# Water block for server processors, socket SP5

**Who needs it**
- Builders of liquid-cooled rack servers, whose air coolers no longer cope. They supply pump, hoses and coolant.
- 1,000 a year.

**Cooling**
- 400 W. Contact face at most 20 K above the coolant inlet at 2 l/min, and 25 K at 0.6 l/min.
- Pressure drop at most 0.3 bar at 2 l/min.
- Water with 25% glycol and inhibitors, 0 to 80 °C, 1.5 bar. Tight at a 4.5 bar proof test.
- The loops contain copper; nothing wetted may corrode beside it.

**Fits to**
- Processor lid 68 x 71.4 mm. The contact face covers all of it, flat within 0.03 mm.
- Six M3.5 x 0.6 nuts in the socket frame, at least 5 mm deep, centred on the lid: four on 49 x 101 mm, two 82.5 mm apart across the short way. Their faces stand 2 mm above the lid, give or take 0.4. Confirm these against the socket specification before the first lot.
- Force on the lid: 450 to 800 N in all.
- Two G1/4 (ISO 228) hose fittings: body 25 mm across, seat 18 mm, stud 8 mm.

**Limits**
- Outline 105 x 130 mm. Height above the lid 30 mm when fitted, without hose fittings.
- Mass 1 kg; servers ship with the block in place.

**Service**
- One hand key removes it from the board. No loose fasteners over the board.
- Lifted out by hand. Fins can be reached for cleaning.
- Room for a customer's mark, 14 mm across, that changes from order to order.

**Cost and maker**
- Factory cost at most €110.
- A small precision machining firm. No money for dies or moulds; assembly by hand at one bench.

**Design reasoning**

## What 400 W and 580 N ask for

At 2 l/min the coolant carries about 133 W/K, so 400 W warms it by 3 K. At 0.6 l/min it warms by 10 K. Most of the 20 K allowance is therefore free for the copper and the film on the fins, but at low flow it matters which part of the chip gets the fresh coolant.

At proof pressure the area inside the seal, 54 x 65 mm, pushes the halves apart with 0.45 x 3,510 = 1,580 N. The lid needs 450 to 800 N, and the nuts may stand 0.4 mm high or low. I aim at about 580 N.

## Choosing the layout

| Question | Taken | Rejected | Why it loses |
|---|---|---|---|
| Where the hoses go | ports on top | ports in the side | a 25 mm fitting must clear the bracket's top, 13 mm above the lid; its axis is then at 25.5 and its 18 mm seat reaches 34.5 mm, over the 30 allowed |
| Path through the fins | in at the middle, out at both ends | end to end | about 58 mbar in the channels against 12, and one end of the chip gets coolant up to 10 K warmer |
| Fins | 0.3 mm, skived | 0.5 mm slots and fins, sawn | 42 channels give 14,100 mm² of wall against 23,900 |
| Upper half | brass core, aluminium cover | all brass | the cover's 50 cm³ in brass adds 290 g: 1.21 kg |
| Reach to the socket nuts | separate flat bracket | ears on the body | the brass blank grows from 72 x 84 to 95 x 116 mm, 1.8 times the metal, which speaks against it on cost |
| Clamping | springs | plain screws | 0.5 N m on M3.5 gives about 700 N each, 4.3 kN in all |

## Fins and the way in

The cold plate carries 72 fins, 0.3 thick, 3 high and 56 long, with 71 channels of 0.3 mm between them. Each half takes half the flow at 0.26 m/s. From the edge of the inlet window to the fin ends is 23 mm, so the drop is 12 x 0.0015 x 0.023 x 0.26 / 0.0003² = 1,200 Pa.

Coolant enters the left port, passes an 8 mm hole and fills a chamber over the jet plate. The slot in this plate runs across the fins, 3 mm wide in the middle and 0.8 at the tips, so the middle of the chip gets most flow. It can't reach every channel: the chamber has to stop 1.7 mm short of the outlet riser, so the slot is 33.5 long and misses the seven outermost channels on each side. A gasket under it, with a window of 42 x 10 and 1.2 high when squeezed, carries coolant out to them.

The gasket also seals on the fin tips. It is 1.5 thick and squeezed 0.3, which takes up 0.1 either way in fin height. Beyond it, out to 25 mm from the middle, the ceiling stands 0.15 above the tips.

A gutter round the fins collects both streams. A riser takes them up through the floor of the right port.

## Keeping it tight

The O-ring lies in a groove 1.55 deep. Its 2 mm cord thins to about 1.97 when stretched, so the squeeze is about 21%. Plate and body meet metal to metal, so the groove sets the squeeze, not the fitter. Twelve M3 screws, at most 25 mm apart, stand outside the seal. At 0.6 N m each pulls about 0.6 / (0.2 x 0.003) = 1,000 N, against 132 N from proof pressure.

These screws enter from above, under the bracket, into blind threads in the cold plate. From below, four countersinks 7.1 wide would lie 6.1 over the lid's long edges, and moving them out would widen plate and body. The holes are 4.4 deep and leave 0.6 of copper whole beneath. The screws reach 4.1 into them, and about 3 mm of full thread bears: 3.14 x 3 x 3 x 0.8 = 22.6 mm², which at 150 MPa in shear holds 3,390 N, over three times the pull. A 4 mm plate would leave only about 2 mm of full thread, less than the screw's diameter.

The plate is 5 mm thick. Held at the seal line, it bows about 0.005 mm at 1.5 bar; at 3 mm it would bow 0.025.

## Six springs that set the force

Each spring gives 19.1 N/mm and is 5.1 mm shorter than free when the screw's shoulder meets the nut: 97 N each, 584 N in all. With the nuts 0.4 out, the total is 540 to 630 N. The shoulder ends the travel, so the fitter needs no torque wrench.

Undone, a screw rises 4.5 mm until its clip meets the bracket. Its thread is 4 mm long, so it stands 0.5 clear of the nut and stays on the block. A spigot under the head stops the spring at 9.5 mm, before it goes solid at 8.4.

The force runs through washer, bracket, body flange and cold plate to the lid. With the nuts 0.4 low, at 105 N a screw, two end screws act 8.5 mm beyond the flange: 1,785 N mm. The bracket's two side strips, 10.7 x 3 mm each, carry it at 56 MPa, well inside mild steel's 235.

## Materials and processes at 1,000 a year

| Piece | Material | Process | What it asks of the shape |
|---|---|---|---|
| Top body | brass C360, nickel plated | milled in two set-ups, tapped | rounded inside corners; every room open from above or below |
| Cold plate | half-hard copper, nickel plated | milled, thread-milled, skived, lapped | no walls beside the fins |
| Jet plate | stainless 304, 0.5 mm | laser, tumbled, passivated | slot wider than the sheet is thick |
| Gasket | EPDM, 50 Shore A | cut from sheet without a die | webs wider than the sheet is thick |
| Bracket | mild steel, 3 mm, painted | laser, chamfered, tumbled | flat, plain holes |
| Cover | aluminium 6061-T6, anodised | milled in two set-ups, tumbled | bevels at 45° |
| Badge | aluminium 5052, anodised | laser, tumbled | plain disc |
| Spring | music wire, zinc plated | coiled, ends ground | clear of solid when seated |

Aluminium stays out of the coolant, since it corrodes beside copper; cover and badge are dry. Brass cuts fast, which suits the cost aim. Bought: O-ring, body and cover screws, washers, clips and the shoulder screws.

## Putting it together

1. Lay the body upside down. Fit O-ring, jet plate and gasket.
2. Lower the cold plate, turn both over together and tighten the twelve screws crosswise from above. Leak-test this core.
3. Put washers, springs and shoulder screws on the bracket, and push on the clips.
4. Set bracket and cover over the boss. Four screws from above, their heads sunk in the cover, hold both to the body's flange.
5. Glue in the badge.

Cover and bracket come off without opening the seal.

## Check against the brief

| Target | Verdict |
|---|---|
| 20 K at 2 l/min, 25 K at 0.6 | to be tested; estimates at the lid's corners are 14 and 21 K |
| 0.3 bar at 2 l/min | to be tested; the channels take about 0.012 |
| Tight at 4.5 bar | to be tested; screw pull is several times the load, and EPDM serves from about -40 to 120 °C, beyond the coolant's 0 to 80 |
| No corrosion beside copper | met with inhibited coolant: copper, brass, nickel, stainless and EPDM |
| Covers the lid | met: the face, 71.4 x 83.4, covers it, and no hole breaks it |
| Flat within 0.03 | lapped to 0.02; to be measured on each lot |
| Socket nuts | pattern and thread as given; to be confirmed |
| 450 to 800 N | met: 540 to 630 N; about 485 to 695 with springs 10% out |
| Hose fittings | met: ports 32 apart leave 7 mm between bodies; the boss stands 0.5 above the cover and is 18.5 wide for the seat; 8.3 of full thread takes the stud |
| 105 x 130 mm | met: 94.5 x 115.5 |
| 30 mm high | met: 27.0 to the screw heads, 27.4 with high nuts |
| 1 kg | met: about 925 g. For shipping in place, 485 N is 53 times its weight; the buyer must give the shock, and the sideways hold be worked out |
| One key, no loose fasteners | 3 mm key, captive screws; not shown with high nuts: the threads clear by only 0.1 before part tolerances. Add these up, and shorten the thread if they use it up |
| Lifted by hand | met: flat sides on the cover, 8 high and 72 apart |
| Fins can be cleaned | met: with hose fittings, cover and bracket off, twelve screws free the cold plate |
| 14 mm mark | met: separate 15.8 mm badge |
| €110 | not costed; served by skived fins, flat laser-cut pieces, stock M3 screws and no dies; needs quotes for skiving, shoulder screws and finishes, and machining times |

Weak spots still open:
- The gasket's end webs seal on one 0.3 mm fin each.
- The jet plate seals metal to metal against the body, so a little coolant may bypass the fins. If the heat test shows that either leak costs too much, the webs must widen inwards over a second fin or the plate get a gasket above it.
- The side springs stand 0.55 mm from the cover; play of up to 0.75 lets them rub, so the cover needs a relief there.
- Some loops bar brass altogether; this block doesn't suit them, so the buyer must say whether his do.

design.py (build123d, millimetres) builds the pieces and their assembly, and ends with product, the parts list, where each made piece names the folder of its shop programs. Its other words: bodies: what moves as one, the first standing still; joins: how the copies of a body hold; joints: a tree, each at 0 in the pose drawn; stops: copies that meet at the end of a range; springs: their two ends; order: each copy with the way it comes from, and how far; show: about six seconds of the product at work; prop: only held or worked on; hosted: borne by the machine named in part_of; part_of: the larger machine; yearly: how many are made in a year; spec: the ratings, loads, sizes and flows of such a product; tools: tool points with their payload.

FILE: design.py
"""Water block for a server processor in socket SP5."""
from build123d import *


EDGE = 0.3  # chamfer on handled edges

# Cold plate of half-hard copper; its contact face covers the SP5 package and is lapped flat within 0.02
PLATE_W, PLATE_L, PLATE_T, PLATE_R = 72, 84, 5, 4
FIN_T, FIN_PITCH = 0.3, 0.6
FINS, FIN_H, FIN_L = 72, 3, 56
FIN_SPAN = (FINS - 1) * FIN_PITCH

# Twelve ISO 4762 M3 screws of A2-70 outside the seal, tightened to 0.6 N m; their heads are sunk in the flange
SCREW_D, SCREW_PITCH, SCREW_CLEAR = 3, 0.5, 3.4
SCREW_CORE = SCREW_D - SCREW_PITCH
SCREW_SUNK, BODY_SCREW_L = 3.1, 6
PLATE_THREAD, PLATE_DRILL = 4.3, 4.4  # blind, so the contact face stays whole
SCREW_X, SCREW_Y, SCREW_END_X = 31.5, 37.5, 9
CORNERS = [(-1, -1), (-1, 1), (1, 1), (1, -1)]
BODY_SCREWS = [(x * i, y * j) for x, y in ((SCREW_X, SCREW_Y / 3), (SCREW_X, SCREW_Y), (SCREW_END_X, SCREW_Y)) for i, j in CORNERS]

# Four ISO 4762 M3 screws hold bracket and cover to the body; their heads are sunk in the cover
CAP_D, CAP_H, CAP_CLEAR, COVER_SCREW_L = 5.5, 3, 6, 16
COVER_SCREW_X, COVER_SCREW_Y = 15, 37.8
COVER_SCREWS = [(COVER_SCREW_X * i, COVER_SCREW_Y * j) for i, j in CORNERS]

# Jet plate; the slot tapers to both ends
JET_W, JET_L, JET_T, JET_R, JET_PLAY = 46, 16, 0.5, 6, 0.2
SLOT_L, SLOT_W, SLOT_TIP = 33.5, 3, 0.8

# Gasket of EPDM, 50 Shore A, between jet plate and fin tips; its window spreads the jet over every channel
GASKET_T, GASKET_SQUEEZE = 1.5, 0.3  # 13 to 27% with the fins 0.1 low or high
PLENUM_W, PLENUM_L, PLENUM_R = FIN_SPAN - FIN_PITCH, 10, 3
JET_AT = FIN_H + GASKET_T - GASKET_SQUEEZE

# Bracket; its six holes are for the SP5 socket frame, and their pattern is not confirmed by that standard
BRACKET_W, BRACKET_L, BRACKET_CUT, BRACKET_R = 76, 115.5, 3, 2
BRACKET_T, BRACKET_PLAY = 3, 0.3
EAR_SPAN, EAR_TIP = 94.5, 18
MOUNT_X, MOUNT_Y, MOUNT_EAR = 24.5, 50.5, 41.25
MOUNT_HOLE = 5.5
MOUNTS = [(-MOUNT_EAR, 0), (MOUNT_EAR, 0), (-MOUNT_X, MOUNT_Y),  # in the order of tightening
          (MOUNT_X, -MOUNT_Y), (MOUNT_X, MOUNT_Y), (-MOUNT_X, -MOUNT_Y)]

# Cover and badge; both stay dry
COVER_W, COVER_L, COVER_T, COVER_R = 72, 90, 13, 3
SHOULDER_Y, TONGUE_X, COVER_CUT, BEVEL = 38.2, 14.8, 5.8, 5
WINDOW_PLAY = 0.2
COVER_POCKET, COVER_SINK = 5, 4
BADGE_D, BADGE_SEAT, BADGE_Y = 15.8, 16.4, -34.5
BADGE_T = 1

# Top body, heights from its sealing face; the ports are G1/4 to ISO 228
FLANGE_T, DECK_W, DECK_L, DECK_H, DECK_R = 5, 54, 65, 9, 4
BOSS_PROUD = 0.5  # a wide fitting seats on the boss and clears the cover
BODY_H = FLANGE_T + BRACKET_T + COVER_T + BOSS_PROUD
BOSS_W, BOSS_L, BOSS_CUT, BOSS_R, BOSS_EDGE = 50.5, 18.5, 3.2, 3, 0.2
PORT_X, PORT_D, PORT_PITCH, PORT_CORE, PORT_MOUTH = 16, 13.157, 1.337, 11.8, 13.6
PORT_DEPTH, PORT_THREAD = 13.1, 11  # less the tap's lead of two pitches, full thread for a stud 8 long
PORTS = [(-PORT_X, 0), (PORT_X, 0)]
INLET_X, INLET_D = -14.7, 8
RISER_X, RISER_L = 21.2, 10
RISER_W, RISER_H = 5, 10.5
CHAMBER_L, CHAMBER_W, CHAMBER_H = 26.7, 10, 7
ROOM_W, ROOM_L, ROOM_R, ROOM_H = 49, 60, 4.5, FIN_H + 0.15  # only the gasket bears on the fins
ISLAND_W, ISLAND_L, ISLAND_R, GUTTER_H = 43, 50, 2, 7.5
CORD, GROOVE_W, GROOVE_H, SEAL_OUT = 2, 2.6, 1.55, 2.5  # 2% stretch, 21% squeeze, 76% fill

# Sprung shoulder screws
HEAD_D, HEAD_H, KEY, KEY_MOUTH = 9.5, 2, 3, 3.9
SPRING_D, SPRING_WIRE, SPRING_COILS, SPRING_L = 9.4, 1.4, 4, 15.5
SPRING_FREE = 16.1  # music wire, ends ground, solid at 8.4; 97 N with the shoulder seated
WASHER_D, WASHER_BORE, WASHER_T = 9, 5.3, 1  # ISO 7092 M5, under the spring
THREAD_D, THREAD_PITCH, THREAD_L = 3.5, 0.6, 4  # M3.5 is assumed for the socket frame
RELIEF_D, RELIEF_L = 2.7, 0.6  # lets the shoulder seat
FRAME_H = 2  # the frame's nuts are assumed to stand so far above the lid
STROKE = THREAD_L + 0.5  # an undone screw stands clear of its nut, so each comes out alone
FLOAT = 1.5  # travel left with the shoulder seated, for the heights of socket, chip and block
SPIGOT_D, SPIGOT_L = 6.4, SPRING_L - STROKE - FLOAT  # guides the spring and keeps it from going solid
CLIP_BORE, CLIP_D, CLIP_T = 4, 9, 0.7  # DIN 6799
CLIP_AT = SPRING_L + WASHER_T + BRACKET_T
SHOULDER_D, SHOULDER_L = 5, CLIP_AT + FLANGE_T + PLATE_T - FRAME_H - STROKE

# The SP5 processor under the block, no part of the product
CHIP_W, CHIP_L, CHIP_H, LID_INSET, LID_H = 72, 75.4, 6, 2, 3.5

# Heights in the product
Z_PLATE = CHIP_H
Z_BODY = Z_PLATE + PLATE_T
Z_BRACKET = Z_BODY + FLANGE_T
Z_COVER = Z_BRACKET + BRACKET_T
Z_TOP = Z_COVER + COVER_T
Z_SPRING = Z_COVER + WASHER_T
Z_HEAD = Z_SPRING + SPRING_L
UP = (Align.CENTER, Align.CENTER, Align.MIN)


def quartered(corners, radius):
    """An outline with rounded corners, from those of its first quadrant, anticlockwise."""
    half = corners + [(-x, y) for x, y in reversed(corners)]
    with BuildSketch() as outline:
        Polygon(*half, *[(-x, -y) for x, y in half], align=None)
        fillet(outline.vertices(), radius)
    return outline.sketch


# Outlines that the pieces share
PLATE = RectangleRounded(PLATE_W, PLATE_L, PLATE_R)
DECK = RectangleRounded(DECK_W, DECK_L, DECK_R)
ROOM = RectangleRounded(ROOM_W, ROOM_L, ROOM_R)
ISLAND = RectangleRounded(ISLAND_W, ISLAND_L, ISLAND_R)
SEAL = offset(ROOM, SEAL_OUT)
JET = RectangleRounded(JET_W, JET_L, JET_R)
PLENUM = RectangleRounded(PLENUM_W, PLENUM_L, PLENUM_R)
JET_SEAT = offset(JET, JET_PLAY)
CHAMBER = Pos(INLET_X + CHAMBER_L / 2, 0) * SlotCenterToCenter(CHAMBER_L, CHAMBER_W)
RISER = Pos(RISER_X, 0) * SlotOverall(RISER_L, RISER_W, rotation=90)
BOSS = quartered([(BOSS_W / 2, BOSS_L / 2 - BOSS_CUT), (BOSS_W / 2 - BOSS_CUT, BOSS_L / 2)], BOSS_R)
COVER_WINDOW = offset(BOSS, WINDOW_PLAY)
BRACKET_WINDOW = offset(DECK, BRACKET_PLAY)
COVER = quartered([(COVER_W / 2, SHOULDER_Y - COVER_CUT), (COVER_W / 2 - COVER_CUT, SHOULDER_Y),
                   (TONGUE_X + COVER_L / 2 - SHOULDER_Y, SHOULDER_Y), (TONGUE_X, COVER_L / 2)], COVER_R)
BRACKET = quartered([(EAR_SPAN / 2, EAR_TIP / 2), (BRACKET_W / 2, (EAR_TIP + EAR_SPAN - BRACKET_W) / 2),
                     (BRACKET_W / 2, BRACKET_L / 2 - BRACKET_CUT), (BRACKET_W / 2 - BRACKET_CUT, BRACKET_L / 2)], BRACKET_R)


def make_cold_plate():
    with BuildPart() as plate:
        extrude(PLATE, PLATE_T)
        chamfer(plate.edges().group_by(Axis.Z)[0], EDGE)
        with Locations(Plane.XY.offset(PLATE_T)), Locations(*BODY_SCREWS):
            Hole(SCREW_CORE / 2, PLATE_DRILL)
            Hole(SCREW_D / 2, PLATE_THREAD)
        with BuildSketch(Plane.XY.offset(PLATE_T)), GridLocations(FIN_PITCH, 0, FINS, 1):
            Rectangle(FIN_T, FIN_L)
        extrude(amount=FIN_H)
    return plate.part


def make_top_body():
    with BuildPart() as body:
        extrude(PLATE, FLANGE_T)
        extrude(DECK, DECK_H)
        extrude(BOSS, BODY_H)
        chamfer(body.edges().group_by(Axis.Z)[-1], BOSS_EDGE)
        # Room for the fins, and the return gutter round its ceiling
        extrude(ROOM, ROOM_H, mode=Mode.SUBTRACT)
        extrude(ROOM - ISLAND, GUTTER_H, mode=Mode.SUBTRACT)
        # Seat of the jet plate, inlet chamber above it, riser to the outlet
        extrude(JET_SEAT, JET_AT + JET_T, mode=Mode.SUBTRACT)
        extrude(CHAMBER, CHAMBER_H, mode=Mode.SUBTRACT)
        extrude(RISER, RISER_H, mode=Mode.SUBTRACT)
        # O-ring groove
        with BuildSketch():
            offset(SEAL, GROOVE_W / 2)
            offset(SEAL, -GROOVE_W / 2, mode=Mode.SUBTRACT)
        extrude(amount=GROOVE_H, mode=Mode.SUBTRACT)
        # G1/4 ports with flat floors
        with Locations(Plane.XY.offset(BODY_H)), Locations(*PORTS):
            Hole(PORT_CORE / 2, PORT_DEPTH)
            CounterSinkHole(PORT_D / 2, PORT_MOUTH / 2, PORT_THREAD, 90)
        with Locations((INLET_X, 0, BODY_H - PORT_DEPTH)):
            CounterSinkHole(INLET_D / 2, INLET_D / 2 + EDGE, counter_sink_angle=90)
        with Locations(Plane.XY.offset(FLANGE_T)), Locations(*BODY_SCREWS):
            CounterBoreHole(SCREW_CLEAR / 2, CAP_CLEAR / 2, SCREW_SUNK)
        with Locations(*COVER_SCREWS):
            Hole(SCREW_D / 2)
    return body.part


def jet_slot():
    tip = SLOT_TIP / 2
    x = SLOT_L / 2 - tip
    with BuildSketch() as slot:
        with BuildLine():
            ThreePointArc((x, tip), (0, SLOT_W / 2), (-x, tip))
            ThreePointArc((-x, tip), (-x - tip, 0), (-x, -tip))
            ThreePointArc((-x, -tip), (0, -SLOT_W / 2), (x, -tip))
            ThreePointArc((x, -tip), (x + tip, 0), (x, tip))
        make_face()
    return slot.sketch


def make_jet_plate():
    with BuildPart() as jet:
        extrude(JET, JET_T)
        extrude(jet_slot(), JET_T, mode=Mode.SUBTRACT)
    return jet.part


def make_gasket():
    with BuildPart() as gasket:
        extrude(JET, GASKET_T)
        extrude(PLENUM, GASKET_T, mode=Mode.SUBTRACT)
    return gasket.part


def make_bracket():
    with BuildPart() as bracket:
        extrude(BRACKET, BRACKET_T)
        chamfer(bracket.edges().group_by(Axis.Z)[-1], EDGE)
        extrude(BRACKET_WINDOW, BRACKET_T, mode=Mode.SUBTRACT)
        with Locations(*MOUNTS):
            Hole(MOUNT_HOLE / 2)
        with Locations(*COVER_SCREWS):
            Hole(SCREW_CLEAR / 2)
    return bracket.part


def make_cover():
    with BuildPart() as cover:
        extrude(COVER, COVER_T)
        extrude(COVER_WINDOW, COVER_T, mode=Mode.SUBTRACT)
        extrude(BRACKET_WINDOW, COVER_POCKET, mode=Mode.SUBTRACT)
        with Locations((0, BADGE_Y, COVER_T)):
            Hole(BADGE_SEAT / 2, BADGE_T)
        chamfer(cover.edges().group_by(Axis.Z)[-1], EDGE)
        # 45 degree bevels along both sides
        with BuildSketch(Plane.XZ), Locations((-COVER_W / 2, COVER_T), (COVER_W / 2, COVER_T)):
            RegularPolygon(BEVEL, 4)
        extrude(amount=COVER_L / 2, both=True, mode=Mode.SUBTRACT)
        with Locations(Plane.XY.offset(COVER_T)), Locations(*COVER_SCREWS):
            CounterBoreHole(SCREW_CLEAR / 2, CAP_CLEAR / 2, COVER_SINK)
    return cover.part


def make_badge():
    with BuildPart() as badge:
        Cylinder(BADGE_D / 2, BADGE_T, align=UP)
    return badge.part


def make_spring():
    with BuildPart() as spring:
        Cylinder(SPRING_D / 2, SPRING_L, align=UP)
        Hole(SPRING_D / 2 - SPRING_WIRE)
    return spring.part


def make_o_ring():
    path = SEAL.wire()
    with BuildPart() as ring:
        with BuildSketch(Plane(path @ 0, z_dir=path % 0)):
            Circle(CORD / 2)
        sweep(path=path)
    return ring.part


def make_mounting_screw():
    with BuildPart() as screw:
        Cylinder(HEAD_D / 2, HEAD_H, align=UP)
        chamfer(screw.edges().filter_by(GeomType.CIRCLE), EDGE)
        for d, length in (SPIGOT_D, SPIGOT_L), (SHOULDER_D, SHOULDER_L), (THREAD_D, SHOULDER_L + THREAD_L):
            with BuildSketch():
                Circle(d / 2)
            extrude(amount=-length)
        chamfer(screw.edges().group_by(Axis.Z)[0], THREAD_PITCH / 2)
        for at, d, width in (CLIP_AT, CLIP_BORE, CLIP_T + 0.05), (SHOULDER_L, RELIEF_D, RELIEF_L):
            with BuildSketch(Plane.XY.offset(-at)):
                Circle(SHOULDER_D / 2)
                Circle(d / 2, mode=Mode.SUBTRACT)
            extrude(amount=-width, mode=Mode.SUBTRACT)
        with BuildSketch(Plane.XY.offset(HEAD_H)):
            RegularPolygon(KEY / 2, 6, major_radius=False, rotation=30)
        extrude(amount=-KEY, mode=Mode.SUBTRACT)
        with Locations((0, 0, HEAD_H)):
            CounterSinkHole(KEY / 3, KEY_MOUTH / 2, KEY, 120)
        # Drill point under the socket
        with Locations(Plane.XY.offset(HEAD_H - KEY).reverse()):
            Cone(KEY / 2, 0, 0.3 * KEY, align=UP, mode=Mode.SUBTRACT)
    return screw.part


def make_washer():
    with BuildPart() as washer:
        Cylinder(WASHER_D / 2, WASHER_T, align=UP)
        Hole(WASHER_BORE / 2)
    return washer.part


def make_clip():
    with BuildPart() as clip:
        with BuildSketch():
            Circle(CLIP_D / 2)
            Circle(CLIP_BORE / 2, mode=Mode.SUBTRACT)
            Rectangle(CLIP_D, 0.8 * CLIP_BORE, align=(Align.MIN, Align.CENTER), mode=Mode.SUBTRACT)
        extrude(amount=CLIP_T)
    return clip.part


def make_cap_screw(length, key=2.5, key_depth=1.6):
    with BuildPart() as screw:
        Cylinder(CAP_D / 2, CAP_H, align=UP)
        with BuildSketch():
            Circle(SCREW_D / 2)
        extrude(amount=-length)
        with BuildSketch(Plane.XY.offset(CAP_H)):
            RegularPolygon(key / 2, 6, major_radius=False)
        extrude(amount=-key_depth, mode=Mode.SUBTRACT)
    return screw.part


def make_processor():
    with BuildPart() as chip:
        Box(CHIP_W, CHIP_L, CHIP_H - LID_H, align=UP)
        Box(CHIP_W - 2 * LID_INSET, CHIP_L - 2 * LID_INSET, CHIP_H, align=UP)
    return chip.part


if __name__ == "__main__":
    spring, washer, clip, mounting_screw = make_spring(), make_washer(), make_clip(), make_mounting_screw()
    body_screw, cover_screw = make_cap_screw(BODY_SCREW_L), make_cap_screw(COVER_SCREW_L)
    assembly = Compound(children=[
        Location((0, 0, Z_BODY)) * make_top_body(),  # Top body-1
        Location((0, 0, Z_PLATE)) * make_cold_plate(),  # Cold plate-1
        Location((0, 0, Z_BODY + JET_AT)) * make_jet_plate(),  # Jet plate-1
        Location((0, 0, Z_BODY + JET_AT - GASKET_T)) * make_gasket(),  # Gasket-1
        Location((0, 0, Z_BODY + GROOVE_H / 2)) * make_o_ring(),  # O-ring-1
        Location((0, 0, Z_BRACKET)) * make_bracket(),  # Bracket-1
        Location((0, 0, Z_COVER)) * make_cover(),  # Cover-1
        Location((0, BADGE_Y, Z_TOP - BADGE_T)) * make_badge(),  # Badge-1
        *[Location((*at, Z_BRACKET - SCREW_SUNK)) * body_screw for at in BODY_SCREWS],  # Body screw
        *[Location((*at, Z_TOP - COVER_SINK)) * cover_screw for at in COVER_SCREWS],  # Cover screw
        *[Location((*at, Z_COVER)) * washer for at in MOUNTS],  # Washer
        *[Location((*at, Z_SPRING)) * spring for at in MOUNTS],  # Spring
        *[Location((*at, Z_HEAD)) * mounting_screw for at in MOUNTS],  # Mounting screw
        *[Location((*at, Z_BRACKET - CLIP_T)) * clip for at in MOUNTS],  # E-clip
        Location((0, 0, 0)) * make_processor(),  # Processor-1
    ])


def copies(name, places):
    return [f"{name}-{n + 1}" for n in range(len(places))]


ABOVE, BELOW = [0, 0, 1], [0, 0, -1]
NUMBERED = list(enumerate(MOUNTS, 1))
product = {
    "name": "Server CPU water block, socket SP5",
    "yearly": 1000,
    "pieces": {
        "Top body": {"folder": "top_body", "material": "brass C360", "finish": "nickel"},
        "Cold plate": {"folder": "cold_plate", "material": "copper", "finish": "nickel"},
        "Jet plate": {"folder": "jet_plate", "material": "stainless steel 304", "finish": "stainless steel"},
        "Gasket": {"folder": "gasket", "material": "rubber EPDM", "finish": "black rubber"},
        "Bracket": {"folder": "bracket", "material": "mild steel S235", "finish": "black paint"},
        "Cover": {"folder": "cover", "material": "aluminium 6061-T6", "finish": "black anodised"},
        "Badge": {"folder": "badge", "material": "aluminium 5052-H32", "finish": "black anodised"},
        "Spring": {"folder": "spring", "material": "spring steel", "finish": "zinc steel"},
        "O-ring": {"bought": "O-ring 68 x 2 EPDM", "material": "rubber EPDM", "finish": "black rubber"},
        "Body screw": {"bought": f"ISO4762 M3x{BODY_SCREW_L}", "material": "stainless steel 304", "finish": "stainless steel"},
        "Cover screw": {"bought": f"ISO4762 M3x{COVER_SCREW_L}", "material": "stainless steel 304", "finish": "stainless steel"},
        "Washer": {"bought": "washer ISO 7092 M5, 5.3 x 9 x 1", "material": "steel DC01", "finish": "blackened steel"},
        "E-clip": {"bought": "DIN6799 4"},
        "Mounting screw": {"bought": f"captive shoulder screw M3.5, class 10.9, shoulder {SHOULDER_D} x {SHOULDER_L:g}", "hosted": True,
                           "material": "bolt steel 23MnB4", "finish": "nickel", "threads": [
            {"male": True, "d": THREAD_D, "pitch": THREAD_PITCH, "from": [0, 0, -SHOULDER_L - RELIEF_L], "to": [0, 0, -SHOULDER_L - THREAD_L]}]},
        "Processor": {"bought": "SP5 processor 400 W", "prop": True, "material": "copper", "finish": "nickel", "grams": 125},
    },
    "bodies": {"block": ["Top body-1"], **{f"screw {n}": [f"Mounting screw-{n}", f"E-clip-{n}"] for n, _ in NUMBERED}},
    # Loose, the plate lies on the lid; in service the springs clamp it there with 580 N
    "joins": [["Badge-1", "Cover-1", "glue"], ["Cold plate-1", "Processor-1", "rests"]],
    # Each screw turns in the socket frame, about seven turns to its shoulder; only its travel is given
    "joints": [{"name": f"tighten {n}", "type": "slide", "on": "block", "moves": f"screw {n}", "at": [*at, Z_COVER],
                "axis": BELOW, "range": [0, STROKE + FLOAT]} for n, at in NUMBERED],
    "stops": [*[{"joint": f"tighten {n}", "at": 0, "between": [f"E-clip-{n}", "Bracket-1"]} for n, _ in NUMBERED],
              *[{"joint": f"tighten {n}", "at": STROKE + FLOAT, "between": [f"Mounting screw-{n}", f"Washer-{n}"]} for n, _ in NUMBERED]],
    "springs": [{"copy": f"Spring-{n}", "from": ["block", [*at, Z_SPRING]], "to": [f"screw {n}", [*at, Z_HEAD]]} for n, at in NUMBERED],
    "order": [
        {"put": ["Top body-1"]},
        {"put": ["O-ring-1", "Jet plate-1"], "from": BELOW, "travel": 15},
        {"put": ["Gasket-1"], "from": BELOW, "travel": 15},
        {"put": ["Cold plate-1"], "from": BELOW, "travel": 15},
        {"put": copies("Body screw", BODY_SCREWS), "from": ABOVE, "travel": 15},
        {"group": "sprung bracket", "steps": [
            {"put": ["Bracket-1"]},
            {"put": copies("Washer", MOUNTS), "from": ABOVE, "travel": 10},
            {"put": copies("Spring", MOUNTS), "from": ABOVE, "travel": 20},
            {"put": copies("Mounting screw", MOUNTS), "from": ABOVE, "travel": 30},
            {"put": copies("E-clip", MOUNTS), "from": [-1, 0, 0], "travel": 12}]},
        {"put": ["@sprung bracket"], "from": ABOVE, "travel": 30},
        {"put": ["Cover-1"], "from": ABOVE, "travel": 20},
        {"put": copies("Cover screw", COVER_SCREWS), "from": ABOVE, "travel": 20},
        {"put": ["Badge-1"], "from": ABOVE, "travel": 10},
        {"put": ["Processor-1"], "from": BELOW, "travel": 10},
    ],
    "show": [*[{"move": {f"tighten {n}": STROKE}, "seconds": 0.7} for n, _ in NUMBERED],
             {"move": {f"tighten {n}": 0 for n, _ in NUMBERED}, "seconds": 1.8}],
    "part_of": "server",
    "spec": {
        "size": [EAR_SPAN, BRACKET_L, None], "grams": 925, "watts": 400,
        "mates": [["Top body-1", "G1/4"], ["Mounting screw-1", f"M{THREAD_D}x{THREAD_PITCH}"]],
        "swap": {"pull": ABOVE, "grip": "Cover-1", "tools": True, "undo": copies("Mounting screw", MOUNTS)},
        "loop": {"of": "PG25", "lpm": 2, "bar": 1.5},
        "flows": [{"of": "PG25", "bar": 1.5, "in": [-PORT_X, 0, Z_TOP - 2], "out": [PORT_X, 0, Z_TOP - 2]}],
        "loads": [{"in": "Top body-1", "bar": 1.5}],
    },
}
